# Six-axis arm 3D printer: product brief

**Who and why**
- University labs and pattern shops want tall plastic parts that desktop printers can't make. They order from our catalogue.
- The product is a floor-standing six-axis robot arm, fitted out to print from filament. Buyers also want to use the arm for other tools.

**Performance**
- Payload 16 kg including the print head, its centre up to 150 mm ahead of the tool face and 120 mm off its axis.
- Reach 1,612 mm to the wrist centre, all round the base.
- Prints a part 1 m tall on a foot of 200 × 150 mm, with the nozzle upright.
- At least 140°/s on the three main axes and 250°/s on the wrist.
- Repeatability ±0.1 mm.

**Must fit**
- Tool face to ISO 9409-1-50-7-M6.
- PLA filament of 1.75 mm, printed at 220 °C, from 2.3 kg spools (296 mm across, 103 wide, bore 52.5).
- Our existing cabinet: six servo amplifiers, three-phase 400 V, 7.3 kW in all, 24 V and RS-485.

**Site**
- Indoors, 10 to 40 °C. Many buyers rent, so the floor may not be drilled.
- Footing within 1.7 × 1.7 m. Arm up to 260 kg; the whole installation up to 1,700 kg.

**Safety**
- ISO 10218-1. No axis may drop when power is cut.

**Volume, cost and making**
- 2,500 a year.
- Works cost up to €24,000 without the cabinet.
- We are a robot builder with our own machining and assembly.
- Tooling for any one structural piece: €30,000 at most.
- Fitters work from stock parts, with no matching or hand fitting.

---

**Where a metre-tall part can stand**

The links follow from the reach: the shoulder is 160 mm out, the link arm 780 long, the wrist centre 655 ahead of the elbow and 150 above it. 160 + 780 + √(655² + 150²) = 1,612 mm.

A work table is the obvious place to print. With its top at 600 mm, an upright nozzle at the top of the part puts the wrist centre 1,950 mm up, and only about 860 mm from the A1 axis, close to the footing. So the part stands on a 16 mm MDF board on the floor. The shoulder is 680 mm up and the wrist centre 350 mm above the nozzle. At 1 m of part height the wrist rises 686 mm above the shoulder, and the nozzle reaches 160 + √(1,452² − 686²) = 1,440 mm. A foot centred 1,300 mm out has its farthest corner at 1,379 mm.

The floor can't take anchors, so the arm brings its own foundation. I allow 5.2 kNm of tilting moment in an emergency stop, an estimate still to be tested. A 40 mm steel plate, 1,460 mm square, weighs 669 kg. With the 235 kg arm it rights itself with 904 × 9.81 × 0.57 = 5.1 kNm about the middle of the pads, which leaves no reserve. A concrete slab of 547 kg under the plate raises that to 8.1 kNm.

**Sixteen kilograms at full stretch**

I estimate the link arm at 30 kg, the forearm with its motors at 42 and the wrist at 14. Stretched level, A2 holds (30 × 0.39 + 42 × 0.88 + 14 × 1.43 + 16 × 1.78) × 9.81 ≈ 950 Nm, and a full spool adds about 20. A 10 Nm, 2.8 kW motor through 125:1 at 80% gives 1,000 Nm, and the reducer is rated at 1,600.

A1 lifts no weight. The stretched arm has about 150 kg·m² about it, so 1,000 Nm brings it to 156°/s in about half a second. It takes the same motor as A2, which saves a variant. A3 needs about 290 Nm; a 4.7 Nm, 1.5 kW motor through 125:1 gives 470. A third large motor would only add to a supply that is already tight.

Gearing decides the precision. Three arc minutes of play at A2 would be 1.3 mm at the wrist, more than the 1 mm nozzle bore. The main axes therefore get bought cycloidal reducers and the wrist strain wave units, each with its own output bearings.

**Three shafts in one forearm**

Motors in the wrist would need no long shafts. But three of 2.4 kg each, moved 0.69 m forward, would load A2 with another 48 Nm, more than it has left. They sit at the elbow end, above the A3 axis, and drive through concentric shafts: 25 mm outside for A4, 15 for A5, 8 for A6. A4 and A5 use toothed belts and A6 is driven in line.

The worst payload stands 330 mm from the wrist centre: 16 × 9.81 × 0.33 = 52 Nm, against 88 Nm on A4 and 82 on A5, both geared 80:1. A6 needs 16 × 9.81 × 0.12 = 19 Nm and has 27. Its line goes on through mitre gears and a belt in the fork to a 50:1 reducer, 46:1 in all, so its motor turns at 4,730 rpm at 615°/s.

That is fast for a thin shaft. Over a 573 mm span the 8 mm shaft whirls at about 2,900 rpm if its ends are free to tilt, and at 4,600 if the coupling holds one end stiffly. An acetal bush at mid-length, 9.65 mm in the A5 shaft's 10 mm bore, limits the swing. The 250°/s asked takes only 1,920 rpm; until the bush is proven, the controller must hold A6 to 2,300, about 300°/s, a fifth below the first whirling speed.

The aluminium forearm outgrows the steel shafts: 500 mm × 12 × 10⁻⁶ × 35 K = 0.2 mm. Each shaft is located at the front and floats at the rear.

**Past a full circle**

A1 turns ±185°, which a fixed stop can't allow. A dog on the column drags a lever on the base from one buffered pin to the other. A3, A5 and, toward the rear, A2 meet polyurethane buffers just past their ranges; A4 and A6 have software limits. Every axis motor has a spring-applied brake.

The A1 reducer is hollow, with its motor 95 mm to the rear driving through 19 and 76 teeth. Motor cables (29 mm bundle) and coolant hoses (17 mm) pass side by side through the 54 mm tube. The cable bundle has 815 mm between clamps to take the twist.

**Plastic, heat and water at the flange**

A spool on the floor would need a filament guide past all six axes. On the forearm the guide crosses only the wrist. The extruder board is there too, so one eight-core lead serves the head.

A 0.4 Nm stepper on a 12 mm wheel pushes with up to 67 N. A 40 W cartridge heats the nozzle. A fan beside the nozzle would chill the fresh layer and widen the head, so water cools the heat break, and radiator, fans and pump stand on the deck plate. The hoses run unbroken from there to the head, with no joint inside the base. The head's shells are moulded in PC-ABS, with 2.5 mm walls and 3° draft.

**Castings and the tooling limit**

Arm housing, column, link arm, wrist body and fork are hollow shapes with many machined faces. Milling them from solid would wreck the cost aim, and dies for cored pieces this size would break the tooling limit. Sand casting needs only patterns and core boxes; it asks for 1.5° draft and 3 mm of stock. The castings above A1 are A356. In iron the arm housing alone, about 10 kg, would gain 17. The base doesn't move and is cast iron.

Shafts are sawn from ground stock, pulleys turned, steel plates laser or plasma cut. Where two dowels locate a piece, one sits in a 6 × 8 mm slot, which gives ±1 mm of room for the scatter of their distance. On the arm nothing needs matching. Drilling the concrete slab through the steel plate would pair the two, so the slab comes with sixteen M12 sockets cast in to a template. The plate's 22 mm holes, under 37 mm washers, leave (22 − 12) / 2 = 5 mm all round the studs, and the sockets are ordered to within 4 mm of their places.

**Building and service**

The column, A1 reducer and base are screwed together first, then set on the foot plates. Motors, link arm and arm housing follow joint by joint. The wrist body is built aside, with its gears and inner shafts, and slid in from the front. Then come belts, belt case, wrist motors and fork, and last the head, harnesses and cooling unit. The forearm belts are tensioned on slotted motor plates and reached through windows under one lid. The connector panel slides out like a drawer, and the head comes off at one plug and two hose unions, once the filament is drawn out and the rear cover and clips are undone.

**Check against the brief**

- Payload: to be tested. By estimated masses A2 has only some 2% left at full stretch, and cables and hoses aren't in that sum. All must be weighed before release; past 1,000 Nm, the forearm must get lighter or the motor stronger. Long holds there belong to the brake.
- Reach: met, 1,612 mm, with 370° about the base.
- Tall part: met, 1,379 mm needed and 1,440 available. The board lies loose, so it must be taught again if moved.
- Speed: 156°/s on the main axes against 140, at least 300°/s on the wrist against 250; met, but not shown for A2 with the full load at full stretch. Lifting it that fast takes 975 Nm × 2.72 rad/s / 0.8 = 3.3 kW from a 2.8 kW motor, and 3.0 even at 140°/s. The motor's torque curve has to be checked for this, and how long it can last is to be tested.
- Repeatability: to be tested.
- Tool face: met, seven M6 threads and a 6 mm hole on a 50 mm circle. Filament: met, 1.75 mm in a 2 mm liner. Spool: met. The brief promises no windows that dogs could enter, so the carrier holds the spool by its 52.5 mm bore, on a 52 mm collar that reaches 80 mm in, past the spool's middle. Only friction takes the carrier along; the drag has to be tested. Printing at 220 °C: to be tested.
- Supply: 400 V, six amplifiers and RS-485 fit. The 24 V has to give 6 × 0.9 + 0.5 + 2.6 + 0.6 = 9.1 A, to be checked against the cabinet's rating. The motors add up to 8.9 kW, so the cabinet must hold their sum to 7.3; to be tested.
- Footing: met, 1,460 mm square of 1,700. Mass: installation met by estimate, 1,485 kg of 1,700. The arm's 235 kg of 260 is too close for an estimate; its pieces must be added up and weighed. Floor undrilled: met, but whether the rubber pads slip in an emergency stop is to be tested.
- Temperature range: to be tested.
- ISO 10218-1: missed as long as A2's front buffer acts too late for a foot on the deck. The rest of it and the brakes' hold: to be tested.
- Volume: the processes suit 2,500 a year. No matching or hand fitting: none is planned on the arm, and the slab needs none if its sockets lie within the 4 mm ordered, for which the stud holes leave 5; the precaster has to confirm the 4 mm. Tooling: not costed; each casting's patterns and core boxes must be priced against €30,000.
- Cost: not costed, and to be summed against €24,000. Shared motors, sand castings and stock shafting serve it.

Some weak spots stay open. Near the ends of A4 and A6 the hoses twist more than is good for every cycle, so longer loops or narrower ranges have to be worked out. On this footing the elbow reaches the deck from about +30° of A2, and with the forearm folded back the wrist motors' plugs do from about +20°, so the controller ends A2's range at +4°; full reach needs only 0°. A2's front buffer acts only past +65°, too late for a foot on the deck; even crushed, it must hold the link arm at +8°, where 520 − 780 × sin 8° less some 275 for motors and plugs leaves about 135 mm for a foot that needs 120, and its place and the lug's have to be worked out. The head's lead crosses the tray's bare edge beside its clip, which holds it 2 mm above the sheet; with a corner 12 mm fuller it would pass at 0.3 mm. The edge needs a protective strip, which isn't in the model yet. The column may draw porosity where neck meets barrel, so the first castings get X-rayed; if they show it, the feeders must change. Buffers, drag lever and stop pins are renewed after a crash at speed.

**A front buffer too late**

The model that follows still has it, and it holds up the release of any arm.

design.py (build123d, millimetres) builds the pieces and their assembly, and ends with product, the parts list, where each made piece names the folder of its shop programs. Its other words: bodies: what moves as one, the first standing still; joins: how the copies of a body hold; joints: a tree, each at 0 in the pose drawn; stops: copies that meet at the end of a range; couples: gears, screws, belts and cables; followers: pushed along until they touch; springs: their two ends; cables: drawn only; order: each copy with the way it comes from, and how far; show: about six seconds of the product at work; beside: lies by the product; pushed: stays until it is moved on; yearly: how many are made in a year; spec: the ratings, loads, sizes and flows of such a product; drives: what moves each axis; tools: tool points with their payload; harnesses: wires and cables with their ends, holds and runs, cut to length. Part 1 of 5:

FILE: design.py
"""Six-axis arm, 16 kg payload and 1,612 mm reach, fitted out as a filament printer."""
import math
from bisect import bisect
from collections import defaultdict, namedtuple
from functools import cache
from itertools import accumulate

from build123d import *


# ---- Axes. In each link's frame x points along the arm, y to the motors' side and z up.
SHOULDER_OUT, SHOULDER_UP = 160, 500
LINK_LENGTH = 780
FOREARM_UP, FOREARM_LENGTH = 150, 655
FLANGE_OUT = 158
NOZZLE_OUT = 192
POSE = dict(A1=1, A2=-44, A3=36.5, A4=0, A5=97.5, A6=-19)
LIMITS = dict(A1=(-185, 185), A2=(-185, 4), A3=(-138, 175), A4=(-350, 350), A5=(-130, 130), A6=(-350, 350))

# ---- Shop standards
STOCK = 3  # machining stock on castings
DRAFT = 1.5
LEAD_IN = 0.5
DISC_W = 6  # width of the disc cutter
SEAT_GRIP = 0.012  # N7 seat of a bearing that has one shoulder
DOWEL_GRIP = 0.02  # by which the hole of a pressed dowel is reamed under size
CORD, GLAND = 2, 1.5  # O-rings lie under the spigots, squeezed 25%
PITCH = {3: 0.5, 4: 0.7, 5: 0.8, 6: 1, 8: 1.25, 10: 1.5, 12: 1.75, 16: 2, 20: 2.5}
FINE_PITCH = {10: 1, 16: 1.5, 25: 1.5}
CLEAR = {3: 3.4, 4: 4.5, 5: 5.5, 6: 6.6, 8: 9, 10: 11, 12: 13.5, 16: 17.5, 20: 22}
HEAD_D = {3: 5.5, 4: 7, 5: 8.5, 6: 10, 8: 13, 10: 16, 12: 18}  # ISO 4762
KEY = {3: 2.5, 4: 3, 5: 4, 6: 5, 8: 6, 10: 8, 12: 10}
BEARINGS = {"6908": (40, 46.5, 62, 12), "6805": (25, 28.8, 37, 7), "6804": (20, 23.8, 32, 7), "6802": (15, 17.9, 24, 5), "688": (8, 10.6, 16, 5), "623": (3, 5.2, 10, 4)}  # 2RS: bore, race, outside, width
KEY_W, KEY_L, KEY_UP, KEY_PLAY = 3, 8, 1.5, 0.3  # DIN 6885 A 3 x 3 x 8, sunk to half its height
PIN_D = 3  # coiled spring pins ISO 8750
X, Y, Z = Vector(1, 0, 0), Vector(0, 1, 0), Vector(0, 0, 1)
ON_FACE = (Align.CENTER, Align.CENTER, Align.MIN)
MIDDLE = ((0, 0),)

# ---- Mastering. A probe pushes each cartridge's sprung pin forward, into a vee notch on the next link; it drops in
# at A1 0, A2 -90, A3 90, A4 0, A5 90 and A6 0. A6's cartridge belongs to a jig, which is plugged onto the fork only for this
GAUGE_M, GAUGE_SHORT, GAUGE_LONG, GAUGE_GAP = 8, 30, 56, 2  # thread; from the seat to the notched face; the pin's gap at rest
NOTCH_DEPTH = 1
GAUGE_1_R, GAUGE_1_TURN, GAUGE_2_R, GAUGE_3_R, GAUGE_5_SLANT = 146, -130, 133, 111, 25
GAUGE_PAD = -100  # top of the link arm's notched pads

# ---- End stops, which meet one to four degrees past the ranges, but for A2's front one, which meets only past +65. Buffers, lever and pins are renewed after a crash at speed
STOP_D, STOP_IN, STOP_OUT, BUFFER_D = 20, 34, 36, 40  # pins of A1 and A3 with their polyurethane sleeves
DOG_FACE, DOG_T, DOG_W, DOG_FOOT, DOG_SCREWS, DOG_DOWEL = 156, 15, 28, 238, ((-42, 0), (42, 0)), 16
DRAG_PIVOT, DRAG_L, DRAG_W, DRAG_T, DRAG_PINS = 70, 189, 36, 20, (75, 128)  # the column's dog drags a lever from one pin to the other, which lets A1 pass 180
REAR_STOP, REAR_BUFFER_H = (0, -82, 417), 20
WRIST_BUFFERS, WRIST_BUFFER_SEAT, WRIST_BUFFER_D, WRIST_BUFFER_H = ((-84, -20), (-84, 20)), 29, 15, 8

# ---- Foundation, bed and workpiece
PAD_SIDE, PAD_T = 300, 10
SLAB_SIDE, SLAB_T = 1440, 110
DECK_SIDE, DECK_T = 1460, 40
DECK_TOP = PAD_T + SLAB_T + DECK_T
STUD_ROW, STUD_PITCH, STUD_HOLE, STUD_L, STUD_UP = 620, 285, 22, 75, 14  # the holes leave 5 all round the studs, for the scatter of the slab's sockets
SLAB_SOCKET_D, SLAB_SOCKET_L = 17, 50
LIFT_SQUARE = 880
FOOT_L, FOOT_W, FOOT_T, FOOT_OUT = 140, 150, 20, 20
FOOT_ANCHORS = ((50, -52), (50, 52))
BED_SIZE, BED_T, BED_AT = (975, 1100), 16, (-66, -1397)
TAPE_SIZE, TAPE_T, TAPE_AT = (460, 380), 0.3, (-16, -1368)
BLADE_FOOT, BLADE_TURN = (240, 185, 14), 43
BLADE_ROWS = [(10, -46, 46, -44, 44, 2), (50, -49, 50, -44, 44, 2), (104, -63, 57, -40, 40, 2), (166, -101, 65, -33, 33, 2), (230, -132, 61, -27, 27, 2),
              (380, -101, 46, -19, 19, 2), (560, -75, 29, -13, 13, 2), (824, -55, 13, -8, 8, 2), (1088, -46, 5, -5, 5, 2)]

# ---- Servomotors with brake and resolver; z = 0 is the flange face
Motor = namedtuple("Motor", "side length cap_d cap_l spigot pcd m hole flange shaft_d shaft_l key_w key_up key_l")  # keys DIN 6885 A
BIG_MOTOR = Motor(120, 220, 36, 25, 110, 130, 8, 9, 11, 24, 50, 8, 3, 32)
ELBOW_MOTOR = Motor(108, 160, 84, 50, 95, 115, 8, 9, 11, 19, 40, 6, 2.5, 28)
WRIST_MOTOR = Motor(70, 140, 0, 0, 60, 75, 5, 5.8, 8, 14, 30, 5, 2, 20)
SOCKET_APART, SOCKET_OUT, SOCKET_BACK = 44, 19, 48
KEY_BACK, END_SHIELD = 8, 38  # the key begins so far from the flange; the rear end shield is so long

# ---- Reducers
Reducer = namedtuple("Reducer", "d flange spigot sink pcd count m out_d out_z out_pcd out_count out_m bore")
GEAR_1 = Reducer(270, 34, 226, 10, 249, 16, 10, 200, 52, 160, 12, 12, 72)
GEAR_2 = Reducer(244, 34, 200, 34, 223, 16, 10, 176, 55, 136, 12, 12, 38)
GEAR_3 = Reducer(200, 28, 160, 20, 182, 16, 8, 140, 45, 112, 12, 10, 32)
GEAR_4 = Reducer(140, 18, 110, 10, 127, 16, 5, 100, 30, 84, 8, 6, 38)
GEAR_5 = Reducer(114, 20, 92, 5, 103, 12, 4, 84, 28, 70, 16, 5, 22)
GEAR_6 = Reducer(84, 20, 66, 6, 75, 12, 3, 60, 26, 50, 8, 4, 16)
PILOT = 3  # depth to which an output flange enters its link

# ---- Base
BASE_BOLTS = ((135, 130), (135, -130), (-170, 130), (-170, -130))
BASE_FRONT, BASE_BACK, BASE_HALF, BASE_FLANGE = 165, -225, 163, 18
DRUM_R, DRUM_TOP, DRUM_WALL = 159, 258, 14
COLUMN_FOOT = 262
DECK_Z, DECK_WALL = COLUMN_FOOT - GEAR_1.out_z, 22
BOX_HALF, BOX_TOP = 103, 250
PANEL_SIZE, PANEL_T, PANEL_Z = (186, 216), 4, 128
GASKET_T, SPACER_L = 6, 4  # foam on the cast face, squeezed a third down to its spacers
WINDOW_SIZE, WINDOW_R, PANEL_R, SPACER_D = (150, 180), 12, 8, 8
PANEL_SCREWS = [(u, v) for u in (-84, 84) for v in (-90, 0, 90)]
X30_AT, X30_SIZE, X30_SCREWS = (-15, -55), (86, 36), (103, 32)  # Han 16B bulkhead housing
ROUND_SOCKETS = ((60, -12), (-60, -12))  # M12 sockets: data, printer supply
HOSE_GLAND = (15, -12)  # both coolant hoses pass through unbroken: no water joint lies in the base
EARTH_AT, PANEL_EARTH, EARTH_COLLAR, LUG_T = (-215, 40), (-30, -12), 4, 1.2  # M8 earth studs on the deck and the panel
RDC_SIZE, RDC_HOLES, RDC_AT, BOARD_T = (136, 76), (126, 66), (0, 48), 1.6
RDC_SOCKETS = [(19 * (k - 2.5), -32) for k in range(6)]
FLOOR_D, FLOOR_T, FLOOR_PCD = 316, 3, 302
TONGUE_Z, TONGUE_T, TONGUE_Y, TONGUE_W, TONGUE_H, TONGUE_SCREWS = 43, 3, -57, 26, 56, (20, 46)  # carries the harness's fixed clamp on the panel
BASE_HOLDER, BASE_HOLDER_TURN = (-70, -26), 60

# ---- Column
PLATE_R, PLATE_TOP, CROWN = 162, 286, 306
MOTOR_1_BACK, MOTOR_1_UP = 95, 385
BARREL_R, BARREL_FACE, MOTOR_2_OUT = 125, -60, 88
NECK_ROWS = [(286, 30, 152, -74, 84, 2.8, 0), (304, 32, 160, -68, 72, 3, 0), (318, 42, 171, -57, 52, 3.5, 0), (338, 45, 186, -54, 41, 3.5, 0),
             (370, 46, 212, -54, 36, 3.5, 0), (430, 48, 262, -54, 28, 3.5, 0), (470, 50, 270, -54, 24, 3.5, 0)]
NECK_ROOM_ROWS = [(318, 66, 146, -20, 20, 3, 0), (370, 64, 190, -20, 18, 3, 0), (450, 86, 226, -20, 10, 3, 0)]
SIDE_PAD_X, SIDE_PAD_L, SIDE_PAD_OUT = -15, 124, 164
OIL_PLUGS = ((42, 80), (80, -42))
OIL_FACE = 54
OIL_DRAIN = (80, -51, NECK_ROOM_ROWS[0][0] + 5)  # the hollow neck is the sump of A2's gear room; its plug lies on the far side
BUFFER_AT, BUFFER_SCREWS, BUFFER_GRIP = (192, 0, 345), ((-18, 0), (18, 0)), 8
FRONT_LUG, FRONT_LUG_H = (164, -120, 305), 44  # backs the buffer's cranked end: face, tip and middle
BUFFER_ROWS = ((38, BUFFER_AT[0], 333, 357), (-38, BUFFER_AT[0], 333, 357), (-64, FRONT_LUG[0], 306, 334), (-76, FRONT_LUG[0], 291, 330), (-97, FRONT_LUG[0], 291, 324))  # y, back, bottom, top
BUFFER_T = 16
TUBE_D, TUBE_BORE, TUBE_FOOT, TUBE_FLANGE, TUBE_PCD, BUNDLE_D, HOSES_D = 60, 54, 196, 294, 70, 29, 17
GROMMET_WAYS = ((10, BUNDLE_D), (-16, HOSES_D))  # the cables and the coolant pass A1 side by side, each in a sleeve of its own
SEALS = {"A1": (TUBE_D, GEAR_1.bore, 8), "cheek": (25, 32, 4), "quill": (15, 21, 3), "sleeve": (8, 12, 3)}  # shaft, seat, width
SPUR_MODULE, PINION_TEETH, CENTRE_TEETH, BACKLASH = 2, 19, 76, 0.1
COLUMN_HOLDER = (0, -128, 324)

# ---- Link arm
LINK_FACE, LINK_PARTING, LINK_BACK = -112, -150, -220
HUB_R, ELBOW_HUB_R, WAIST = 110, 96, 82
# Contours of the casting, from the parting outward: y, half the waist, radius of the flare into the hubs, radii of the two ends, and how far each end is drawn in
Contour = namedtuple("Contour", "y waist flare shoulder elbow shoulder_in elbow_in", defaults=(0, 0))
LINK_WIDEST = Contour(LINK_PARTING, WAIST, 1200, HUB_R, ELBOW_HUB_R)
LINK_FRONT = (LINK_WIDEST, Contour(-141, 81, 1200, 109, 95), Contour(-135, 70, 500, 108, 94), Contour(-120, 54, 110, 106, 92), Contour(LINK_FACE + STOCK, 41, 70, 100, 86))
LINK_REAR = (LINK_WIDEST, Contour(-172, 81, 1200, 108, 94, 1, 3), Contour(-191, 79, 1200, 101, 86, 10, 22), Contour(-205, 74, 1200, 86, 77, 55, 70),
             Contour(-215, 63, 1200, 68, 65, 130, 130), Contour(LINK_BACK, 46, 1200, 49, 48, 205, 185))
RIDGE_AT, RIDGE_L, RIDGE_FACE, RIDGE_HALF = ((402, 0),), 490, -100, 28
RIDGE_HOLES = ((222, -16), (242, -16), (584, -16), (604, -16))
LINK_ROOM = ((-114, 190, 600, 22), (-148, 118, 672, 68), (-186, 114, 676, 67), (-199, 124, 650, 60), (-206, 190, 600, 42))  # y, from, to, half width
HUB_FLOOR = 22
LINK_WINDOWS, WINDOW_D, LID_D, LID_PCD, LID_T = (330, 470), 76, 108, 94, 2
LINK_HOLDERS = ((235, -6), (565, -6))
LINK_PAD = LINK_BACK - 2
# Stop lugs: corners (x, z) at the foot, corners at the tip, the tip's y. The two pointed ones meet A2's buffers, the broad one A3's from either side
LINK_LUGS = ((((148, -47), (218, -68), (196, -8)), ((168, -52), (185, -57), (179, -43)), -70),
             (((140, 48), (170, -4), (212, 40)), ((160, 45), (167, 32), (178, 43)), -70),
             (((622, -42), (662, -32), (662, 26), (622, 34)), ((634, -38), (659, -32), (659, 25), (634, 30)), -86))
LUG_FOOT = -138

# ---- Arm
ELBOW_R, ELBOW_FACE, ELBOW_RIM, MOTOR_3_OUT = 103, -70, -14, -25
ARM_BACK, ARM_FRONT, ARM_R = 120, 400, 70
ARM_ROWS = [(ARM_BACK - STOCK, 98, 286, -83, 83, 4.4), (150, 82, 272, -81, 81, 3.8), (200, 68, 238, -79, 79, 3.2), (240, 69, 223, -76, 76, 2.8), (272, 79, 219, -71, 71, 2.4),
            (298, 85, 216, -65, 65, 2.1), (322, 80, 220, -70, 70, 2), (360, 80, 220, -70, 70, 2), (ARM_FRONT + STOCK, 80, 220, -70, 70, 2)]
# Two hollows are scooped into each flank behind the tube, with a rib between them: x, bottom, top, y of the floor
ARM_HOLLOWS = (((222, 151, 163, 76), (232, 143, 173, 65), (255, 138, 182, 54), (285, 137, 188, 48), (305, 140, 186, 50), (316, 147, 179, 60), (320, 157, 169, 73)),
               ((214, 100, 112, 76), (228, 92, 120, 63), (255, 84, 126, 50), (285, 82, 129, 39), (305, 84, 127, 40), (316, 92, 120, 50), (320, 101, 111, 66)))
HOLLOW_MOUTH = 84
ARM_ROOM_ROWS = [(139, 102, 260, -67, 67, 3.8), (165, 92, 246, -66, 66, 3.5), (200, 83, 223, -62, 62, 3), (240, 83, 209, -45, 45, 3.2, 0, 0.15), (272, 92, 205, -36, 36, 3, 0, 0.25),
                 (305, 98, 203, -36, 36, 2.4, 0, 0.2), (345, 94, 206, -55, 55, 2), (370, 94, 206, -56, 56, 2), (ARM_FRONT + 20, 94, 206, -56, 56, 2)]
ARM_SEAT = 118
HOUSING_L = 25
ARM_BUFFER = (126, 46)
BRACKET_AT, BRACKET_T, BRACKET_SCREWS = (356, 0, 76), 6, ((-14, -14), (14, -14))
BRACKET_HOLDER, BRACKET_CLAMP = (-21, 61, 208), (-79, 17, 198)  # on the bracket: place and turn
TRAY_PADS, TRAY_UP = (285, 365), 226
BELT_CASE, BELT_CASE_R, BELT_CASE_UP = (164, 178), 42, 197
CASE_LOBES, CASE_LEVELS = ((0, 0, 42), (55, 38, 24)), ((STOCK, 0.8), (-48, 2.1), (-54, 4.5))  # round the A4 axis and under the motor plates; z and set-in
CASE_NECK, CASE_FLANGE, CASE_DOWEL_DEPTH, PULLEY_ROOM = 78, 12, 9, 31
CASE_SCREWS = ((-50, -29), (50, -29), (-72, 4), (72, 4), (0, 117))  # from the A4 axis; the last passes through the whole case
CASE_DOWELS, DOWEL_SLOT = ((-60, -12), (60, -12)), (6, 8)  # the first dowel locates plate and case in holes; the second clocks them in slots that point at the first
BEARING_PLATE_T, CASE_DEPTH, CASE_ROOM, CASE_BOSS = 12, 51, 47, 45
BELT_APART = 87.5  # for a belt of 325 on two pulleys of 30 teeth
WRIST_MOTORS = [(u, math.sqrt(BELT_APART ** 2 - u ** 2)) for u in (-42, 42)] + [(0, 0)]  # A4, A5, A6, from the A4 axis
MOTOR_PLATE_T, MOTOR_PLATE_SLOTS, TAKE_UP = 6, ((-26, 46), (0, 46), (22, -45)), 3  # A4's and A5's motors slide so far each way to tension their belts
CASE_WINDOW, CASE_WINDOWS, CASE_LID, CASE_LID_SCREWS = (30, 28, 11), ((-24, 0), (24, 0)), (90, 40), ((0, -12), (0, 12))

# ---- Wrist, from the wrist centre
RING_D, RING_T, NECK_PCD, NECK_FLANGE, NECK_R = 130, 12, 120, 8, 55  # the ring between A4's reducer and the flange of the wrist body's neck
NECK_BACK = ARM_FRONT + HOUSING_L + GEAR_4.out_z + RING_T - FOREARM_LENGTH
WRIST_ROWS = [(NECK_BACK, -NECK_R, NECK_R, -NECK_R, NECK_R, 2), (-172, -NECK_R, NECK_R, -NECK_R, NECK_R, 2), (-150, -52, 53, -NECK_R, NECK_R, 2.05), (-125, -45, 49, -50, 50, 2.7),
              (-95, -42, 45, -36, 36, 3.2), (-72, -39, 42, -31, 31, 3), (-15, -34, 38, -31, 31, 3)]
BODY_NEAR, BODY_FAR, BODY_R = 46, -46, 57
CHEEK_NEAR, CHEEK_FAR, CHEEK_OUT, COVER_SEAM = BODY_NEAR + GEAR_5.out_z, -49, 94, -62
FORK_ROWS = [(x, y0, y1, -half, half, n, 0, taper) for x, y0, y1, half, n, taper in (  # the near cheek is the larger, and its arm the slimmer
    (-52, 56, 92, 6, 4, 0), (-49, -10, 96, 13, 5, 0.5), (-43, -70, 98, 21, 6, 0.6), (-34, -84, 99, 35, 7, 0.26), (-20, -90, 99, 45, 7, 0.17), (0, -92, 99, 49, 7, 0.14),
    (25, -92, 99, 46, 7, 0.09), (48, -92, 97, 41, 6.2, -0.04), (70, -92, 90, 39, 5.4, -0.08), (92, -91, 78, 37, 5, -0.08), (108, -89, 63, 33, 4.5, -0.05),
    (116, -83, 48, 25, 4, 0), (119, -71, 36, 14, 4, 0), (120, -57, 28, 5, 4, 0))]
FORK_GAP = ((0, 60, 70, 20), (18, 63, 75, 24), (30, 72, 86, 29), (42, 90, 100, 36), (62, 106, 112, 40))  # the window between the cheeks: z, reach at the far and the near cheek, corner radius
NOSE_FACE, NOSE_R = 120, 42
BEVEL_OUT = 86  # apex of the last mitre pair
CAP_D, CAP_SCREWS, SCREW_RING_D, SCREW_RING_DEPTH = 58, ((0, -15), (0, 15)), 82, 6
COVER_SCREWS = ((-20, 27), (-20, -27), (74, 29), (74, -29))
COVER_ROOM = 22
ROLLER_AT, ROLLER_SWING = (BEVEL_OUT / 2, 7.1), 2  # the fork belt's roller stands on an eccentric post, which turns about its screw
ROLLER_BORE, _, ROLLER_D, ROLLER_W = BEARINGS["6804"]  # two side by side; the least that the back of an HTD 5M belt may run on
ROLLER_FOOT, ROLLER_GRIP = 7, 9  # the post's height under the bearings and under its screw's head
Bevel = namedtuple("Bevel", "module teeth width bore hub back fixing")  # fixing: from the apex to its key or cross pin
BIG_BEVEL = Bevel(1.5, 30, 9, 15, 28, 40, 33)
SMALL_BEVEL = Bevel(1, 20, 4.5, 8, 16, 20, 15.5)
SLEEVE_PCD = 33
FLANGE_D, FLANGE_PCD, FLANGE_PILOT = 63, 50, 31.5  # ISO 9409-1-50-7-M6
FLANGE_T = FLANGE_OUT - NOSE_FACE - GEAR_6.out_z

# ---- Belt drives, HTD 5M
BELT_PITCH, PITCH_LINE, BELT_BACK = 5, 0.57, 1.7
GROOVE_R, GROOVE_DEPTH, GROOVE_FLARE, TIP_R = 1.6, 2.2, 6, 0.5  # the HTD 5M groove
Pulley = namedtuple("Pulley", "teeth hub_d hub_l width bores screw_z nose", defaults=(0,))  # bores: (diameter, length) from the flange's end
# The light-alloy forearm grows more with heat than the steel shafts in it: each is located at its front end, and floats at its rear
A4_FLOAT, A5_FLOAT = 1, 0.3  # room under the A4 shaft's bearing, and between the A5 shaft's bearing and its pulley
A4_PULLEY = Pulley(30, 28.5, 4, 17, ((25, 15), (21, 3), (24 - SEAT_GRIP, 5)), 9)
A5_PULLEY = Pulley(30, 17.8, 5 - A5_FLOAT, 17, ((15, 24 - A5_FLOAT),), 14 - A5_FLOAT)
A4_MOTOR_PULLEY = Pulley(30, 30, 29, 17, ((14, 48),), 12)
A5_MOTOR_PULLEY = Pulley(30, 30, 5, 17, ((14, 24),), 16)
BIG_PULLEY = Pulley(26, 10.5, 4, 10, ((8, 16),), 11)
SMALL_PULLEY = Pulley(24, 10.5, 0, 12.5, ((8, 18),), 7, 3.5)
PULLEY_FLANGE = 2  # the two pulleys of a belt have their flanges on opposite sides
Shaft = namedtuple("Shaft", "d bore length keys pins")
A4_SHAFT = Shaft(25, 19, 340, (27, 334), ())
A5_SHAFT = Shaft(15, 10, 567, (6, 557), ())
A6_SHAFT = Shaft(8, 0, 604, (), (8.5, 597))
CROSS_SHAFT = Shaft(8, 0, 75, (69,), (8.5,))
STEADY_D, STEADY_L, STEADY_GRIP = 9.65, 10, 0.1  # pressed onto the A6 shaft, the bush runs clear of the A5 shaft's drawn bore

# ---- Conduit holders, spool and printer electrics
HOLDER_L, HOLDER_WALL, HOLDER_W, HOLDER_UP, HOLDER_SCREWS, HOLDER_FOOT = 80, 5, 30, 34, ((-33, 0), (33, 0)), 11
TWIN_L, TWIN_SCREWS, TWIN_RINGS = 118, ((-51, 0), (51, 0)), ((17, 38), (-23, 27))  # rings: place and bore, for the arm's conduit and the printer's
CLIP_T, CLIP_W, MOTOR_CLIP, BIG_CLIP, SMALL_CLIP, WIRE_CLIP = 2, 12, 19, 17, 5, 4
SPOOL_AT, SPOOL_D, SPOOL_W, SPOOL_CORE, SPOOL_BORE, COIL_D = (182, 86, 183), 296, 103, 196, 52.5, 250
AXLE_PCD, AXLE_SHOULDER = 40, 13
CARRIER_D, CARRIER_T, COLLAR_L = 304, 5, 80
CARRIER_WALL, CARRIER_BORE = 3, 16
TRAY_T, TRAY_AT, TRAY_CLIP = 2, (330, -14), (112, 0)  # the tray's origin lies under the middle of its board
TRAY_EDGE, TRAY_SIDE, TRAY_SIDE_ENDS = 64, 16, (-32, 138)  # only the side toward the spool is folded up
TRAY_OUTLINE = [(-64, -44), (86, -44), (122, -12), (138, 36), (138, 56), (-32, 56), (-32, 42), (-76, 42), (-76, 4), (-64, -14)]
TRAY_SLOT, TRAY_SLOT_AT = (56, 12, 5), (94, 42)
DRIVER_SIZE, DRIVER_HOLES = (120, 76), (110, 66)
STANDOFF_L = 8

# ---- Print head; z = 0 is the flange face, y points to its back
ADAPTER_D, ADAPTER_T, SPIGOT_D, SPIGOT_L = 66, 14, 30, 19
HEAD_WALL, HEAD_PLATE_TOP, SPIGOT_SCREWS = (10, 15), -20, ((-5.5, -27), (5.5, -27))  # the plate that carries feed and hot end lies on a flat of the spigot
HEAD_PLATE_OUTLINE = [(-14, HEAD_PLATE_TOP), (-37, -46), (-37, -134), (30, -134), (30, -46), (14, HEAD_PLATE_TOP)]
HEAD_OUTLINE = [(-96, -84), (-96, -122), (-34, -140), (48, -140), (121, -106), (121, -66), (72, -36), (20, -16), (-24, -16)]
SHELL_WALL, SHELL_DRAFT, SHELL_EDGE, SHELL_SEAM = 2.5, 3, 4, 30  # two shells close round the plate
FRONT_DEPTH, REAR_DEPTH = SHELL_SEAM - HEAD_WALL[0] + SHELL_WALL, 30
WING_ROOTS, WING_TIPS, TIP_DEPTH = (-46, 58), (-115, 138), 9  # the wings' facets, which run out past their tips
SNOUT_OUTLINE, SNOUT_FRONT = [(-39, -94), (31, -94), (31, -36), (19, -22), (-21, -22), (-39, -39)], -20  # covers the feed
SHELL_SCREWS, FACE_SCREWS = ((-72, -106), (44, -48), (78, -88)), ((-21, -100), (21, -100), (-21, -128), (21, -128))
HOSE_WAYS, HOSE_WAY = (((99, -53), -31), ((82, -124), 25)), (32, 11)  # slots in the seam, by which the return hose passes through the wing: place and slope
VENTS, VENT_SIZE = [(7 * k - 14, -76) for k in range(7)], (3, 44)  # behind the feed motor
FEED_AT, FEED_SQUARE, WHEEL_D = (6.8, -72), 31, 12  # NEMA 17
IDLER_X, LEVER_T, LEVER_W, LEVER_L, SPRING_DOWN = -5.8, 7, 12, 35, 25
COLD_SIZE, COLD_TOP, COLD_SCREWS = (26, 20, 41), -99, ((-8, -12), (8, -26))
WATER_SIZE, WATER_TOP, WATER_PORTS, UNION_L = (22, 24, 14), -151, 7.5, 14
HEATER_SIZE, HEATER_TOP = (25, 15, 12), -170.5
NOZZLE_SEAT, NOZZLE_THREAD = -176, 7  # the nozzle seals on the heat break, with its hexagon 0.5 clear of the block
LINER_FOOT, LINER_TOP = -161, -77
GUIDE_R, GUIDE_FOOT, GUIDE_SLANT, SPRING_X, SEAT_POST_D = 34, -66, 40, -29, 10  # the filament's arc into the feed, and the posts that seat its guide and the idler's spring

# ---- Cooling unit
POST_SIDE, POST_H, POST_Y = 40, 282, -360
RADIATOR_SIZE, RADIATOR_AT = (272, 120, 30), (-82, 275)
FAN_SIDE, FAN_T, FAN_HOLES, FANS = 120, 25, 105, (-53, 67)
POST_AT = [(RADIATOR_AT[0] + x + s * FAN_HOLES / 2, POST_Y) for x, s in zip(FANS, (-1, 1))]
ANGLE_HOLE, ANGLE_T = 26, 6
PUMP_AT, PUMP_H, PUMP_HOLES, PUMP_FOOT = (-16, -295), 318, (40, 74), 4


# ======== Patterns, machined features and sculpted bodies

def circle_of(pcd, count, start=0.5):
    """Points on a pitch circle; start is in pitches."""
    return [(pcd / 2 * math.cos(a), pcd / 2 * math.sin(a)) for a in (math.tau * (k + start) / count for k in range(count))]


def corners(w, h, about=(0, 0)):
    return [(about[0] + u * w / 2, about[1] + v * h / 2) for u, v in ((1, 1), (-1, 1), (-1, -1), (1, -1))]


def face(origin, way):
    """A face that looks along way. On upright faces the second coordinate points up."""
    return Plane(origin, x_dir=X if abs(way.Z) > 0.5 else Z.cross(way), z_dir=way)


def behind(plane, depth):
    """The other face of a wall."""
    return Plane(plane.origin - plane.z_dir * depth, x_dir=plane.x_dir, z_dir=-plane.z_dir)


# A machined feature reaches depth below its face and clears what stands over it. hollow: the diameter that is open before it is cut, or countersunk.
Cut = namedtuple("Cut", "kind name plane size depth at over hollow fine", defaults=(MIDDLE, 0, 0, False))


def faced(name, plane, size, at=MIDDLE, over=STOCK + 1, hollow=0):
    return Cut("pocket", name, plane, size, 0, at, over, hollow)


def pocket(name, plane, size, depth, at=MIDDLE, over=0, hollow=0):
    """size: a diameter, or width, height and corner radius."""
    return Cut("pocket", name, plane, size, depth, at, over, hollow)


def seat(name, plane, d, depth, at=MIDDLE, hollow=0):
    """An H7 bore with a lead-in."""
    return Cut("seat", name, plane, d, depth, at, 0, hollow)


def drilled(name, plane, d, depth, at=MIDDLE, over=0):
    return Cut("drill", name, plane, d, depth, at, over)


def spotted(name, plane, d, over, at=MIDDLE):
    """A counterbore or spot face whose floor is the plane."""
    return Cut("spot", name, plane, d, 0, at, over)


def reamed(name, plane, d, depth, at=MIDDLE):
    return Cut("ream", name, plane, d, depth, at)


def slotted(name, plane, size, depth, at=MIDDLE):
    """A dowel's slot along the first coordinate, its flanks finished to H8. size: width and length."""
    return Cut("slot", name, plane, size, depth, at)


def tapped(name, plane, m, depth, at=MIDDLE, fine=False):
    return Cut("tap", name, plane, m, depth, at, fine=fine)


def back_faced(name, plane, d, neck, depth):
    """The far shoulder of a flange, cut from the side by a disc cutter, down to the diameter neck."""
    return Cut("shoulder", name, plane, d, depth, hollow=neck)


def notch(plane, start, end):
    """A mastering notch of 90 degrees between two points of the face."""
    return Cut("notch", "mastering notch", plane, 2 * NOTCH_DEPTH, NOTCH_DEPTH, (start, end))


def keyway(plane, bore, depth, width=KEY_W, up=KEY_UP):
    """In a bore about the plane's z, on its +x side."""
    return Cut("keyway", "keyway", plane, (bore / 2 + up + KEY_PLAY, width), depth, [((bore / 2 + up + KEY_PLAY) / 2, 0)])


def pin_hole(r, z):
    return drilled("cross pin", face((r, 0, z), X), PIN_D, 2 * r)


def rod(plane, d, z0, z1, at=MIDDLE, mode=Mode.ADD):
    with Locations(*[plane.location * Pos(u, v, z0) for u, v in at]):
        Cylinder(d / 2, z1 - z0, align=ON_FACE, mode=mode)


def hole(plane, d, z0, z1, at=MIDDLE):
    rod(plane, d, z0, z1, at, Mode.SUBTRACT)


def rounded(w, h, r=0, at=MIDDLE):
    with BuildSketch(mode=Mode.PRIVATE) as outline:
        with Locations(*at):
            RectangleRounded(w, h, r) if r else Rectangle(w, h)
    return outline.sketch


def oblong(w, h, at=MIDDLE, angle=90):
    """A key, keyseat or slot that lies along the second coordinate, or at another angle to the first."""
    with BuildSketch(mode=Mode.PRIVATE) as outline:
        with Locations(*at):
            SlotOverall(h, w, angle)
    return outline.sketch


def polygon(points, r=0):
    with BuildSketch(mode=Mode.PRIVATE) as outline:
        with BuildLine():
            Polyline(*points, close=True)
        make_face()
        if r:
            fillet(outline.vertices(), r)
    return outline.sketch


def drafted(plane, outline, inset, height):
    """A moulded wall's face: the outline, set in, leans inward as it leaves the plane."""
    with BuildPart(mode=Mode.PRIVATE) as body:
        with BuildSketch():
            add(outline)
            if inset:
                offset(amount=-inset)
        extrude(amount=abs(height), dir=Z * math.copysign(1, height))
        draft(body.faces().sort_by(Axis.Z)[1:-1], Plane.XY, math.copysign(SHELL_DRAFT, height))
    add(plane.location * body.part)


def hexagon(across):
    return polygon(circle_of(across / math.cos(math.pi / 6), 6, 0))


def wrap(*wheels):
    """The outline that runs anticlockwise round wheels (x, y, radius); one of negative radius presses on it from outside."""
    spans = []
    for (x0, y0, r0), (x1, y1, r1) in zip(wheels, wheels[1:] + wheels[:1]):
        apart = Vector(x1 - x0, y1 - y0)
        out = apart.normalized().rotate(Axis.Z, -math.degrees(math.acos((r0 - r1) / apart.length)))
        spans.append((Vector(x0, y0) + out * r0, Vector(x1, y1) + out * r1))
    with BuildSketch(mode=Mode.PRIVATE) as outline:
        with BuildLine():
            for (start, end), (following, _) in zip(spans, spans[1:] + spans[:1]):
                Line(start, end)
                TangentArc(end, following, tangent=end - start)
        make_face()
    return outline.sketch


def prism(plane, outline, z0, z1, mode=Mode.ADD):
    extrude(plane.offset(z0) * outline, z1 - z0, dir=plane.z_dir, mode=mode)


def boss(plane, w, h, r, up, down=0):
    """A cast pad that tapers away from the parting plane."""
    shrunk = [(z, 2 * abs(z) * math.tan(math.radians(DRAFT))) for z in sorted({-down, 0, up})]
    loft([plane.offset(z) * rounded(w - s, h - s, r) for z, s in shrunk], ruled=True)


def spin(plane, profile, r=0, mode=Mode.ADD):
    """Revolves (radius, z) points about the plane's z; a third number rounds that corner."""
    with BuildSketch(mode=Mode.PRIVATE) as half:
        add(polygon([p[:2] for p in profile], r))
        for p in profile:
            if len(p) > 2:
                fillet(half.vertices().sort_by_distance((*p[:2], 0))[0], p[2])
    revolve(plane.location * (Plane.XZ * half.sketch), Axis(plane.origin, plane.z_dir), mode=mode)


def machine(cuts):
    for c in cuts:
        if c.kind == "notch":
            start, end = (c.plane.from_local_coords(at) for at in c.at)
            prism(Plane(start, x_dir=c.plane.z_dir, z_dir=end - start), polygon([(-c.depth, 0), (c.depth, -c.size), (c.depth, c.size)]), 0, (end - start).length, Mode.SUBTRACT)
        elif c.kind == "shoulder":
            prism(c.plane, pierced(c.size + 2, (c.hollow, MIDDLE)), -c.depth - DISC_W, -c.depth, Mode.SUBTRACT)
        elif c.kind == "keyseat":
            prism(c.plane, oblong(*c.size, c.at), -c.depth, c.over, Mode.SUBTRACT)
        elif c.kind == "slot":
            prism(c.plane, oblong(*c.size, c.at, 0), -c.depth, c.over, Mode.SUBTRACT)
        elif isinstance(c.size, Sketch):
            prism(c.plane, c.size, -c.depth, c.over, Mode.SUBTRACT)
        elif isinstance(c.size, tuple):
            prism(c.plane, rounded(*c.size, at=c.at), -c.depth, c.over, Mode.SUBTRACT)
        else:
            hole(c.plane, c.size, -c.depth, c.over, c.at)
        if c.kind == "way":
            with Locations(*[c.plane.location * Pos(u, v, -c.depth) * Rot(180, 0, 0) for u, v in c.at]):
                Cone(c.size / 2, 0, 0.3 * c.size, align=ON_FACE, mode=Mode.SUBTRACT)  # the drill's point
        if c.kind == "tap":
            hole(c.plane, tap_drill(c.size, c.fine), -c.depth - 2 * PITCH[c.size], -c.depth, c.at)
        sunk = {"seat": LEAD_IN, "tap": (c.hollow - c.size) / 2}[c.kind] if c.kind in ("seat", "tap") else 0
        if sunk > 0:
            with Locations(*[c.plane.location * Pos(u, v, -sunk) for u, v in c.at]):
                Cone(c.size / 2, c.size / 2 + sunk, sunk, align=ON_FACE, mode=Mode.SUBTRACT)


def pitch_of(m, fine=False):
    return (FINE_PITCH if fine else PITCH)[m]


def tap_drill(m, fine=False):
    return round(m - pitch_of(m, fine) + 0.01, 1)


# A turned piece: (diameter, length) steps outside and inside, both from z = start upward.
Turned = namedtuple("Turned", "outside inside start edge", defaults=((), 0, LEAD_IN))


def contour(turned, inner=False):
    """The (radius, z) points of a turned piece's outside or bore, with every standing edge chamfered."""
    steps, way = (turned.inside, -1) if inner else (turned.outside, 1)
    points, z = [], turned.start
    for k, (d, length) in enumerate(steps):
        drops = [way * (d - steps[n][0]) / 2 if 0 <= n < len(steps) else 9 for n in (k - 1, k + 1)]
        low, high = (min(turned.edge, max(drop, 0)) if d > 2.5 else 0 for drop in drops)
        points += [(d / 2 - way * low, z), (d / 2, z + low), (d / 2, z + length - high), (d / 2 - way * high, z + length)]
        z += length
    return list(dict.fromkeys(points))


def turn(turned):
    outside = contour(turned)
    inside = contour(turned, True) or [(0, outside[0][1]), (0, outside[-1][1])]
    spin(Plane.XY, outside + inside[::-1])


def section(x, y0, y1, z0, z1, n, mid, taper):
    """The outline across x. n: 2 an ellipse, 6 nearly square. Both halves lean in from the parting at mid, and grow by the share taper toward y1."""
    y, half, edges = (y0 + y1) / 2, (y1 - y0) / 2, []
    for high in (z1 - mid, z0 - mid):
        lean = math.tan(math.radians(max(DRAFT, n / 2))) * abs(high)
        turns = [k * math.pi / 400 for k in range(401)]
        rise = [abs(math.sin(t)) ** (2 / n) if 0 < k < 400 else 0 for k, t in enumerate(turns)]
        fine = [Vector(x, y + (half - lean * r) * math.copysign(abs(math.cos(t)) ** (2 / n), math.cos(t)), mid + high * r) for t, r in zip(turns, rise)]
        fine = [Vector(x, p.Y, mid + (p.Z - mid) * (1 + taper * (p.Y - y) / half)) for p in fine]
        run = [0, *accumulate((b - a).length for a, b in zip(fine, fine[1:]))]
        spots = [(bisect(run, s := run[-1] * k / 12) - 1, s) for k in range(1, 12)]
        points = [fine[0], *(fine[i] + (fine[i + 1] - fine[i]) * ((s - run[i]) / (run[i + 1] - run[i])) for i, s in spots), fine[-1]]
        ways = [Vector(0, -lean, way * high).normalized() * (run[-1] / 12) for way in (1, -1)]
        edges.append(Edge.make_spline(points, ways, parameters=list(range(13)), scale=False))
    return Wire(edges)


def even(rows, count=20):
    """Rows at even steps, on curves that pass through the given ones without overshoot."""
    steps = [math.hypot(b[0] - a[0], max(abs(v - u) for u, v in zip(a[1:5], b[1:5]))) for a, b in zip(rows, rows[1:])]
    rates = [[(v - u) / h for u, v in zip(a, b)] for a, b, h in zip(rows, rows[1:], steps)]
    slopes = [rates[0], *([2 * p * q / (p + q) if p * q > 0 else 0 for p, q in zip(a, b)] for a, b in zip(rates, rates[1:])), rates[-1]]
    out = []
    for i in range(count):
        s, k = i * sum(steps) / (count - 1), 0
        while k < len(steps) - 1 and s > steps[k]:
            s, k = s - steps[k], k + 1
        t, h = s / steps[k], steps[k]
        out.append([(1 + 2 * t) * (1 - t) ** 2 * a + t * (1 - t) ** 2 * h * p + t * t * (3 - 2 * t) * b + t * t * (t - 1) * h * q
                    for a, b, p, q in zip(rows[k], rows[k + 1], slopes[k], slopes[k + 1])])
    return out


def sculpt(plane, rows, mode=Mode.ADD, count=20):
    """A smooth body along the plane's x through rows (x, y0, y1, z0, z1, n, parting, taper)."""
    add(Solid.make_loft([plane * section(*r) for r in even([(*r, 0, 0)[:8] for r in rows], count)]), mode=mode)


# ======== Castings. Each has a skin with stock on its machined faces, the rooms that cores leave, and a list of cuts.

def motor_seat(name, plane, motor, hollow):
    return [seat(f"{name} motor spigot", plane, motor.spigot, 3 + GLAND, hollow=hollow),
            tapped(f"{name} motor screws", plane, motor.m, 2 * motor.m, circle_of(motor.pcd, 4))]


def case_seat(name, plane, gear, hollow, d):
    return [faced(f"{name} reducer face", plane, d, hollow=hollow),
            seat(f"{name} reducer spigot", plane, gear.spigot, gear.sink + GLAND, hollow=hollow),
            tapped(f"{name} reducer screws", plane, gear.m, 2 * gear.m + 3, circle_of(gear.pcd, gear.count))]


def gauge_hole(plane, wall):
    return [tapped("gauge cartridge", plane, GAUGE_M, 10), drilled("gauge pin's way", plane, tap_drill(GAUGE_M), wall)]


def gauge_seat(plane, over, wall):
    return [spotted("gauge cartridge seat", plane, 18, over), *gauge_hole(plane, wall)]


def gauge_ear(plane, over, wall):
    """The seat in an ear beside a reducer, tapped through from the reducer's side."""
    return [spotted("gauge cartridge seat", plane, 22, over), tapped("gauge cartridge", behind(plane, wall), GAUGE_M, wall + 3)]


def earth_seat(plane, m, over=4):
    """A bare spot face for an earth stud."""
    return [spotted("earth stud seat", plane, 3 * m, over), tapped("earth stud", plane, m, 1.5 * m + 2)]


BASE_UNDER = face((0, 0, 0), -Z)
BASE_DECK = face((0, 0, DECK_Z), Z)
BASE_PANEL = face((BASE_BACK, 0, PANEL_Z), -X)
BASE_SEATS = face((0, 0, BASE_FLANGE), Z)
FLOOR_SCREWS = circle_of(FLOOR_PCD, 3, 0)
DRAG_SEAT, DRAG_PIN_SEAT = face((0, -156, DRAG_PIVOT), -Y), face((0, -155, DRAG_PIVOT), -Y)
DRAG_PIN_AT = [(side * DRAG_PINS[0], DRAG_PINS[1]) for side in (1, -1)]
BASE_EARTH = face((-178, -100, 70), -Y)
BASE_CUTS = [
    Cut("sweep", "mounting face", BASE_UNDER, (BASE_FRONT - BASE_BACK + 4, 2 * BASE_HALF + 4, 0), 0, [((BASE_FRONT + BASE_BACK) / 2, 0)], STOCK),
    pocket("floor plate recess", BASE_UNDER, FLOOR_D + 1, FLOOR_T + 1, hollow=280),
    tapped("floor plate screws", BASE_UNDER.offset(-FLOOR_T - 1), 5, 11, FLOOR_SCREWS),
    drilled("holding-down bolts", BASE_UNDER, CLEAR[20], BASE_FLANGE + 4, BASE_BOLTS),
    faced("rim", face((0, 0, DRUM_TOP), Z), 316, hollow=270),
    faced("deck", BASE_DECK.offset(PILOT), 224, hollow=70),
    seat("A1 output pilot", BASE_DECK.offset(PILOT), GEAR_1.out_d, PILOT, hollow=70),
    drilled("A1 output screws", BASE_DECK, CLEAR[GEAR_1.out_m], DECK_WALL + 3, circle_of(GEAR_1.out_pcd, GEAR_1.out_count)),
    spotted("bolt seats", BASE_SEATS, 40, 4, BASE_BOLTS),
    spotted("A1 screw seats", behind(BASE_DECK, DECK_WALL), 22, 2, circle_of(GEAR_1.out_pcd, GEAR_1.out_count)),
    notch(face((0, 0, DRUM_TOP), Z).rotated((0, 0, GAUGE_1_TURN)), (GAUGE_1_R - 9, 0), (GAUGE_1_R + 9, 0)),
    spotted("drag lever's seat", DRAG_SEAT, 32, 3), tapped("drag lever's pivot", DRAG_SEAT, 12, 28),
    spotted("buffer seats", DRAG_PIN_SEAT, BUFFER_D + 2, 4, DRAG_PIN_AT), reamed("stop pins", DRAG_PIN_SEAT, STOP_D - DOWEL_GRIP, STOP_IN, DRAG_PIN_AT),
    *earth_seat(BASE_EARTH, 8)]
BASE_JIG = [drilled("fixture holes", BASE_DECK, 8.5, DECK_WALL + 3, circle_of(246, 4)), tapped("panel screws", BASE_PANEL, 5, 10, PANEL_SCREWS)]


@cache
def base_skin():
    back = BASE_BACK - 9
    with BuildPart() as skin:
        boss(face(((BASE_FRONT + back) / 2, 0, -STOCK), Z), BASE_FRONT - back, 2 * BASE_HALF, 26, BASE_FLANGE + STOCK + 2)
        fillet(skin.edges().group_by(Axis.Z)[-1], 4)
        spin(Plane.XY, [(0, 0), (DRUM_R, 0), (DRUM_R - 4.5, 228, 2), (DRUM_R - 7, 232, 2), (DRUM_R - 7.7, DRUM_TOP + STOCK), (0, DRUM_TOP + STOCK)])
        boss(face(((back - 99) / 2, 0, -STOCK), Z), -back - 101, 2 * BOX_HALF, 10, BOX_TOP + STOCK)
        spin(Plane.XY, [(DRUM_R - 6.5, DOG_FOOT - 4), (DOG_FACE + DOG_T + 5, DOG_FOOT - 4, 3), (DOG_FACE + DOG_T + 7, DRUM_TOP + 9), (DRUM_R - 8.5, DRUM_TOP + 9)], mode=Mode.SUBTRACT)  # the dog's way
        for x, z in DRAG_PIN_AT:
            boss(face((x, -140, 0), Z), 58, 44, 6, DRAG_PIVOT + z + 26)
        split(bisect_by=BASE_PANEL, keep=Keep.BOTTOM)
    return skin.part

@cache
def base_rooms():
    inner, under = DRUM_R - DRUM_WALL, DECK_Z - DECK_WALL - 2
    with BuildPart() as rooms:
        spin(Plane.XY, [(0, -20), (inner, -20), (inner - 4, under, 12), (40, under, 6), (40, DECK_Z + PILOT + STOCK), (108, DECK_Z + PILOT + STOCK),
                        (112, DECK_Z), (139, DECK_Z, 4), (140.5, DRUM_TOP + 20), (0, DRUM_TOP + 20)])
        prism(BASE_PANEL, rounded(160, 154, 14, [(0, -25)]), -125, -16)
        prism(BASE_PANEL, rounded(160, 88, 14, [(0, 49)]), -68, -16)
        prism(BASE_PANEL, rounded(*WINDOW_SIZE, WINDOW_R), -20, 10)
        spin(DRAG_SEAT, [(0, -23), (14, -23, 5), (30, -6), (0, -6)], mode=Mode.SUBTRACT)
    return rooms.part


def make_base():
    with BuildPart() as base:
        add(base_skin())
        add(base_rooms(), mode=Mode.SUBTRACT)
        machine(BASE_CUTS + BASE_JIG)
    return base.part


A1_CASE = face((0, 0, COLUMN_FOOT), -Z)
A1_MOTOR = Plane((-MOTOR_1_BACK, 0, MOTOR_1_UP), x_dir=-X, z_dir=Z)
TUBE_FACE = face((0, 0, TUBE_FLANGE), -Z)
A2_AXIS = face((SHOULDER_OUT, 0, SHOULDER_UP), Y)
A2_CASE = face((SHOULDER_OUT, BARREL_FACE, SHOULDER_UP), -Y)
A2_MOTOR = A2_AXIS.offset(MOTOR_2_OUT)
OIL_AT = [(-u, v) for u, v in OIL_PLUGS]
DRAIN_SEAT = face(OIL_DRAIN, -Y)
BUFFER_FACE = face(BUFFER_AT, X)
REAR_STOP_FACE = face(REAR_STOP, Z)
COLUMN_PAD = face(COLUMN_HOLDER, Z)
DOG_PAD, LIFTING_PAD = (face((SIDE_PAD_X, y, COLUMN_FOOT + 14), Y * math.copysign(1, y)) for y in (DOG_FACE, -SIDE_PAD_OUT))
GAUGE_1 = face(Vector(GAUGE_1_R, 0, DRUM_TOP + GAUGE_SHORT).rotate(Axis.Z, GAUGE_1_TURN), Z)
GAUGE_2 = face((SHOULDER_OUT, GAUGE_PAD + GAUGE_LONG, SHOULDER_UP + GAUGE_2_R), Y)
COLUMN_EARTH = face((-82, -84, 296), Z)
COLUMN_CLIP = Plane((FRONT_LUG[0] - 34, FRONT_LUG[1] + 14, FRONT_LUG[2] + FRONT_LUG_H / 2 - 1), x_dir=-X, z_dir=Z)
COLUMN_PLUGS = tapped("grease inlet and outlet", face((0, 0, CROWN - 2), Z), 10, 16, ((-30, -74), (-30, 74)), fine=True)
COLUMN_CUTS = [
    faced("underside", A1_CASE, (350, 346, 25), hollow=200),
    *case_seat("A1", A1_CASE, GEAR_1, 212, 0)[1:],
    faced("cable tube face", TUBE_FACE, 82, hollow=46), seat("cable tube", TUBE_FACE, TUBE_D, 15, hollow=46), tapped("tube screws", TUBE_FACE, 4, 7, circle_of(TUBE_PCD, 4)),
    pocket("pinion room", A1_CASE, 48, 43, [(-MOTOR_1_BACK, 0)]),
    *case_seat("A2", A2_CASE, GEAR_2, 184, 2 * BARREL_R + 10),
    faced("rear stop", REAR_STOP_FACE, BUFFER_D + 4, over=6), tapped("rear buffer", REAR_STOP_FACE, 10, 16),
    faced("A2 motor face", A2_MOTOR, 176, hollow=70), *motor_seat("A2", A2_MOTOR, BIG_MOTOR, 70),
    faced("oil plug faces", A2_AXIS.offset(OIL_FACE), 32, OIL_AT), tapped("oil plugs", A2_AXIS.offset(OIL_FACE), 16, 15.5, OIL_AT, fine=True),
    drilled("oil ways", A2_AXIS.offset(OIL_FACE), 10, 44, OIL_AT),
    spotted("drain plug seat", DRAIN_SEAT, 24, 12), tapped("drain plug", DRAIN_SEAT, 16, 15.5, fine=True), drilled("drain way", DRAIN_SEAT, 10, 42),
    faced("dog pad", DOG_PAD, (150, 50, 11)), faced("lifting pad", LIFTING_PAD, (150, 50, 11)),
    faced("A1 motor face", A1_MOTOR, (136, 136, 11), over=7, hollow=60), *motor_seat("A1", A1_MOTOR, BIG_MOTOR, 60),
    seat("pinion bearing", A1_MOTOR.offset(-40), BEARINGS["6908"][2], 42, hollow=54),
    faced("buffer pad", BUFFER_FACE, (130, 32, 11), over=14), faced("front stop", face(FRONT_LUG, X), (78, 72, 11), [(23, 0)], over=6),
    gauge_seat(GAUGE_1, 7, 27)[0], *gauge_ear(GAUGE_2, 76, 19), earth_seat(COLUMN_EARTH, 5, 7)[0], spotted("clip seat", COLUMN_CLIP, 26, 3)]
COLUMN_JIG = [
    tapped("dog screws", DOG_PAD, 10, 23, DOG_SCREWS), reamed("dog dowel", DOG_PAD, DOG_DOWEL - DOWEL_GRIP, 17), tapped("lifting eyes", LIFTING_PAD, 10, 16, DOG_SCREWS),
    tapped("holder screws", COLUMN_PAD, 6, 12, TWIN_SCREWS), tapped("buffer screws", BUFFER_FACE, 6, 14, BUFFER_SCREWS),
    COLUMN_PLUGS, *gauge_hole(GAUGE_1, 27)[::-1], earth_seat(COLUMN_EARTH, 5)[1], tapped("clip screw", COLUMN_CLIP, 4, 9)]


@cache
def column_skin():
    foot, barrel_face = COLUMN_FOOT - STOCK, BARREL_FACE - STOCK
    with BuildPart() as skin:
        spin(Plane.XY, [(0, foot), (PLATE_R, foot), (PLATE_R, PLATE_TOP, 6), (112, CROWN - 5, 60), (0, CROWN + 2)])
        boss(face((SIDE_PAD_X, 0, COLUMN_FOOT + 13), Y), SIDE_PAD_L + 9, 38, 4, PLATE_R + 1, SIDE_PAD_OUT + STOCK)
        split(bisect_by=Plane.XY.offset(foot))
        split(bisect_by=DOG_PAD.offset(STOCK), keep=Keep.BOTTOM)
        spin(face((-MOTOR_1_BACK, 0, 0), Z), [(0, 280), (63, 280), (63, 297), (58, 310, 20), (54, MOTOR_1_UP - 10), (0, MOTOR_1_UP - 10)])
        boss(face((-MOTOR_1_BACK, 0, MOTOR_1_UP - 10), Y), BIG_MOTOR.side + 4, 29, 4, BIG_MOTOR.side / 2, BIG_MOTOR.side / 2)
        spin(A2_AXIS, [(0, barrel_face), (BARREL_R - 2.5, barrel_face), (BARREL_R, 0), (BARREL_R - 1.5, 28, 12), (84, 48, 30), (0, 52)])
        sculpt(Plane.ZX, NECK_ROWS)
        boss(A2_AXIS, BIG_MOTOR.side + 7, BIG_MOTOR.side + 7, 16, MOTOR_2_OUT + STOCK)
        for u, v in OIL_AT:
            spin(Plane(A2_AXIS.location * Pos(u, v)), [(0, 10), (18, 10), (14, OIL_FACE + 2), (0, OIL_FACE + 2)])
        boss(face((REAR_STOP[0] + 5, 0, REAR_STOP[2] - 11), Y), 56, 33, 6, 4, BUFFER_D / 2 - REAR_STOP[1])  # the rear stop and its root
        boss(face((REAR_STOP[0] + 56, 0, REAR_STOP[2] - 11), Y), 100, 30, 6, 3, 57)
        spin(GAUGE_2, [(0, -19), (9, -19), (10.5, -GAUGE_2.origin.Y), (10, 4 - GAUGE_2.origin.Y), (0, 4 - GAUGE_2.origin.Y)])
        boss(face((SHOULDER_OUT, 0, SHOULDER_UP + BARREL_R), Y), 19, 16, 3, 3, -BARREL_FACE)
        boss(face((BUFFER_AT[0] - 20, 0, BUFFER_AT[2]), Y), 48, 28, 4, 28, 34)
        boss(face((FRONT_LUG[0] - 30, 0, FRONT_LUG[2]), Y), 70, FRONT_LUG_H + 6, 9, 4, -FRONT_LUG[1])
        boss(face((*COLUMN_HOLDER[:2], PLATE_TOP - 4), Z), TWIN_L + 6, HOLDER_W + 4, 6, COLUMN_HOLDER[2] + 4 - PLATE_TOP)
    return skin.part


@cache
def column_rooms():
    with BuildPart() as rooms:
        spin(Plane.XY, [(0, COLUMN_FOOT - 20), (110, COLUMN_FOOT - 20), (110, COLUMN_FOOT + 15, 3), (94, COLUMN_FOOT + 15, 4), (87, CROWN - 16, 5), (25, CROWN - 14), (25, CROWN + 60), (0, CROWN + 60)])
        rod(A1_MOTOR, 74, -40, 20)
        rod(A1_MOTOR, 56, CROWN - MOTOR_1_UP, 0)
        rod(A1_MOTOR, 43, COLUMN_FOOT + 16 - MOTOR_1_UP, 0)
        spin(A2_AXIS, [(0, BARREL_FACE - 20), (96, BARREL_FACE - 20), (96, 18, 8), (40, 36, 8), (40, MOTOR_2_OUT + 20), (0, MOTOR_2_OUT + 20)])
        sculpt(Plane.ZX, NECK_ROOM_ROWS)
    return rooms.part


def make_column():
    with BuildPart() as column:
        add(column_skin())
        add(column_rooms(), mode=Mode.SUBTRACT)
        machine(COLUMN_CUTS + COLUMN_JIG)
    return column.part


LINK_HUBS = [(face((0, LINK_FACE, 0), Y), GEAR_2, HUB_R), (face((LINK_LENGTH, LINK_FACE, 0), Y), GEAR_3, ELBOW_HUB_R)]
LINK_OUTER = face((0, LINK_PAD, 0), -Y)
LINK_NOTCHES = [face((x, GAUGE_PAD, 0), Y) for x in (GAUGE_2_R, LINK_LENGTH - GAUGE_3_R)]
LINK_EARTH = face((190, LINK_BACK + 1, 48), -Y)
LID_SCREWS = [(x + u, v) for x in LINK_WINDOWS for u, v in circle_of(LID_PCD, 4)]
LINK_HOLDER_SCREWS = [(x, z + u) for x, z in LINK_HOLDERS for u, _ in TWIN_SCREWS]
LINK_CUTS = [
    *[cut for plane, gear, r in LINK_HUBS for cut in (
        faced("hub face", plane, gear.d + 8, hollow=76),
        seat("output pilot", plane, gear.out_d, PILOT, hollow=76),
        drilled("output screws", plane.offset(-PILOT), CLEAR[gear.out_m], HUB_FLOOR + STOCK, circle_of(gear.out_pcd, gear.out_count)),
        faced("screw seats", behind(plane, PILOT + HUB_FLOOR), gear.out_pcd + 26, hollow=76))],
    faced("lid faces", LINK_OUTER, LID_D + 12, [(x, 0) for x in LINK_WINDOWS], hollow=70),
    faced("holder pads", LINK_OUTER, (50, TWIN_L + 24, 11), LINK_HOLDERS),
    tapped("lid screws", LINK_OUTER, 5, 10, LID_SCREWS), tapped("holder screws", LINK_OUTER, 6, 12, LINK_HOLDER_SCREWS),
    *[cut for pad in LINK_NOTCHES for cut in (spotted("notch pad", pad, 16, STOCK), notch(pad, (-6, 0), (6, 0)))],
    tapped("accessory holes", face((0, RIDGE_FACE, 0), Y), 5, 9, [(-x, z) for x, z in RIDGE_HOLES]), *earth_seat(LINK_EARTH, 5)]
LINK_PLUGS = tapped("fixture holes", face((0, LINK_FACE - PILOT - HUB_FLOOR + 2, 0), -Y), 10, HUB_FLOOR - 4, [(0, 0), (LINK_LENGTH, 0)], fine=True)  # plugged after machining


def link_outline(level):
    """Two round ends that flare out of the waist."""
    start, end = level.shoulder_in, LINK_LENGTH - level.elbow_in

    def half_width(r, away):
        foot = math.sqrt((r + level.flare) ** 2 - (level.waist + level.flare) ** 2)
        if away < foot * r / (r + level.flare):
            return math.sqrt(r ** 2 - away ** 2)
        return level.waist + level.flare - math.sqrt(level.flare ** 2 - max(foot - away, 0) ** 2)

    shares = [(1 - math.cos(math.pi * k / 24)) / 4 + k / 48 for k in range(25)]
    side = [(x, max(half_width(level.shoulder, x - start), half_width(level.elbow, end - x))) for x in (start + (end - start) * s for s in shares)]
    upper, lower = (Edge.make_spline([Vector(x, way * z) for x, z in side[::way]], [X * way * (end - start)] * 2, parameters=shares, scale=False) for way in (1, -1))
    elbow = Edge.make_three_point_arc(upper @ 1, (end + level.elbow, 0), lower @ 0)
    shoulder = Edge.make_three_point_arc(lower @ 1, (start - level.shoulder, 0), upper @ 0)
    return Plane.XZ.offset(-level.y) * Face(Wire([upper, elbow, lower, shoulder]))


@cache
def link_skin():
    with BuildPart() as skin:
        loft([link_outline(level) for level in LINK_FRONT], ruled=True)
        loft([link_outline(Contour(*level)) for level in even(LINK_REAR, 16)])
        loft([Plane.XZ.offset(-y) * rounded(RIDGE_L + 2 * wider, 2 * (RIDGE_HALF + wider), 20 + wider, RIDGE_AT) for y, wider in ((LINK_FACE, 14), (RIDGE_FACE, 0))])
        for foot, tip, top in LINK_LUGS:
            loft([Plane.XZ.offset(-LUG_FOOT) * polygon(foot, 6), Plane.XZ.offset(-top) * polygon(tip, 3)])
        for pad in LINK_NOTCHES:
            spin(pad, [(0, -11), (7, -11), (5.5, 2), (0, 2)])
        for plane, _, _ in LINK_HUBS:
            spin(plane, [(0, -PILOT - 2), (36, -PILOT - 2, 3), (44, STOCK + 1), (0, STOCK + 1)], mode=Mode.SUBTRACT)
        for x in LINK_WINDOWS:
            spin(face((x, LINK_BACK, 0), -Y), [(0, -8), (LID_D / 2 + 4, -8), (LID_D / 2 + 1, 5), (0, 5)])
        for x, z in LINK_HOLDERS:
            boss(face((x, LINK_BACK + 16, z), -Y), HOLDER_W + 4, TWIN_L + 4, 6, 21)
        spin(LINK_EARTH, [(0, -12), (14, -12), (10, 2), (0, 2)])
    return skin.part


@cache
def link_rooms():
    with BuildPart() as rooms:
        loft([Plane.XZ.offset(-y) * rounded(x1 - x0, 2 * half, 18, [((x0 + x1) / 2, 0)]) for y, x0, x1, half in LINK_ROOM], ruled=True)
        rod(LINK_OUTER, WINDOW_D, -30, 20, [(x, 0) for x in LINK_WINDOWS])
        for plane, gear, r in LINK_HUBS:
            floor = PILOT + HUB_FLOOR + 2
            spin(behind(plane, 0), [(0, floor - 4), (36, floor - 4), (42, floor), (r - 24, floor, 5), (r - 20, 112), (0, 112)])
    return rooms.part


def make_link_arm():
    with BuildPart() as link:
        add(link_skin())
        add(link_rooms(), mode=Mode.SUBTRACT)
        machine([*LINK_CUTS, LINK_PLUGS])
    return link.part


A3_CASE = face((0, ELBOW_FACE, 0), -Y)
A3_MOTOR = Plane((0, MOTOR_3_OUT, 0), x_dir=X, z_dir=Y)
ARM_REAR = face((ARM_BACK, 0, FOREARM_UP), -X)
ARM_NOSE = face((ARM_FRONT, 0, FOREARM_UP), X)
SPOOL_PAD = face(SPOOL_AT, Y)
TRAY_FACE = face((0, 0, TRAY_UP), Z)
TRAY_SCREWS = [(x, 0) for x in TRAY_PADS]
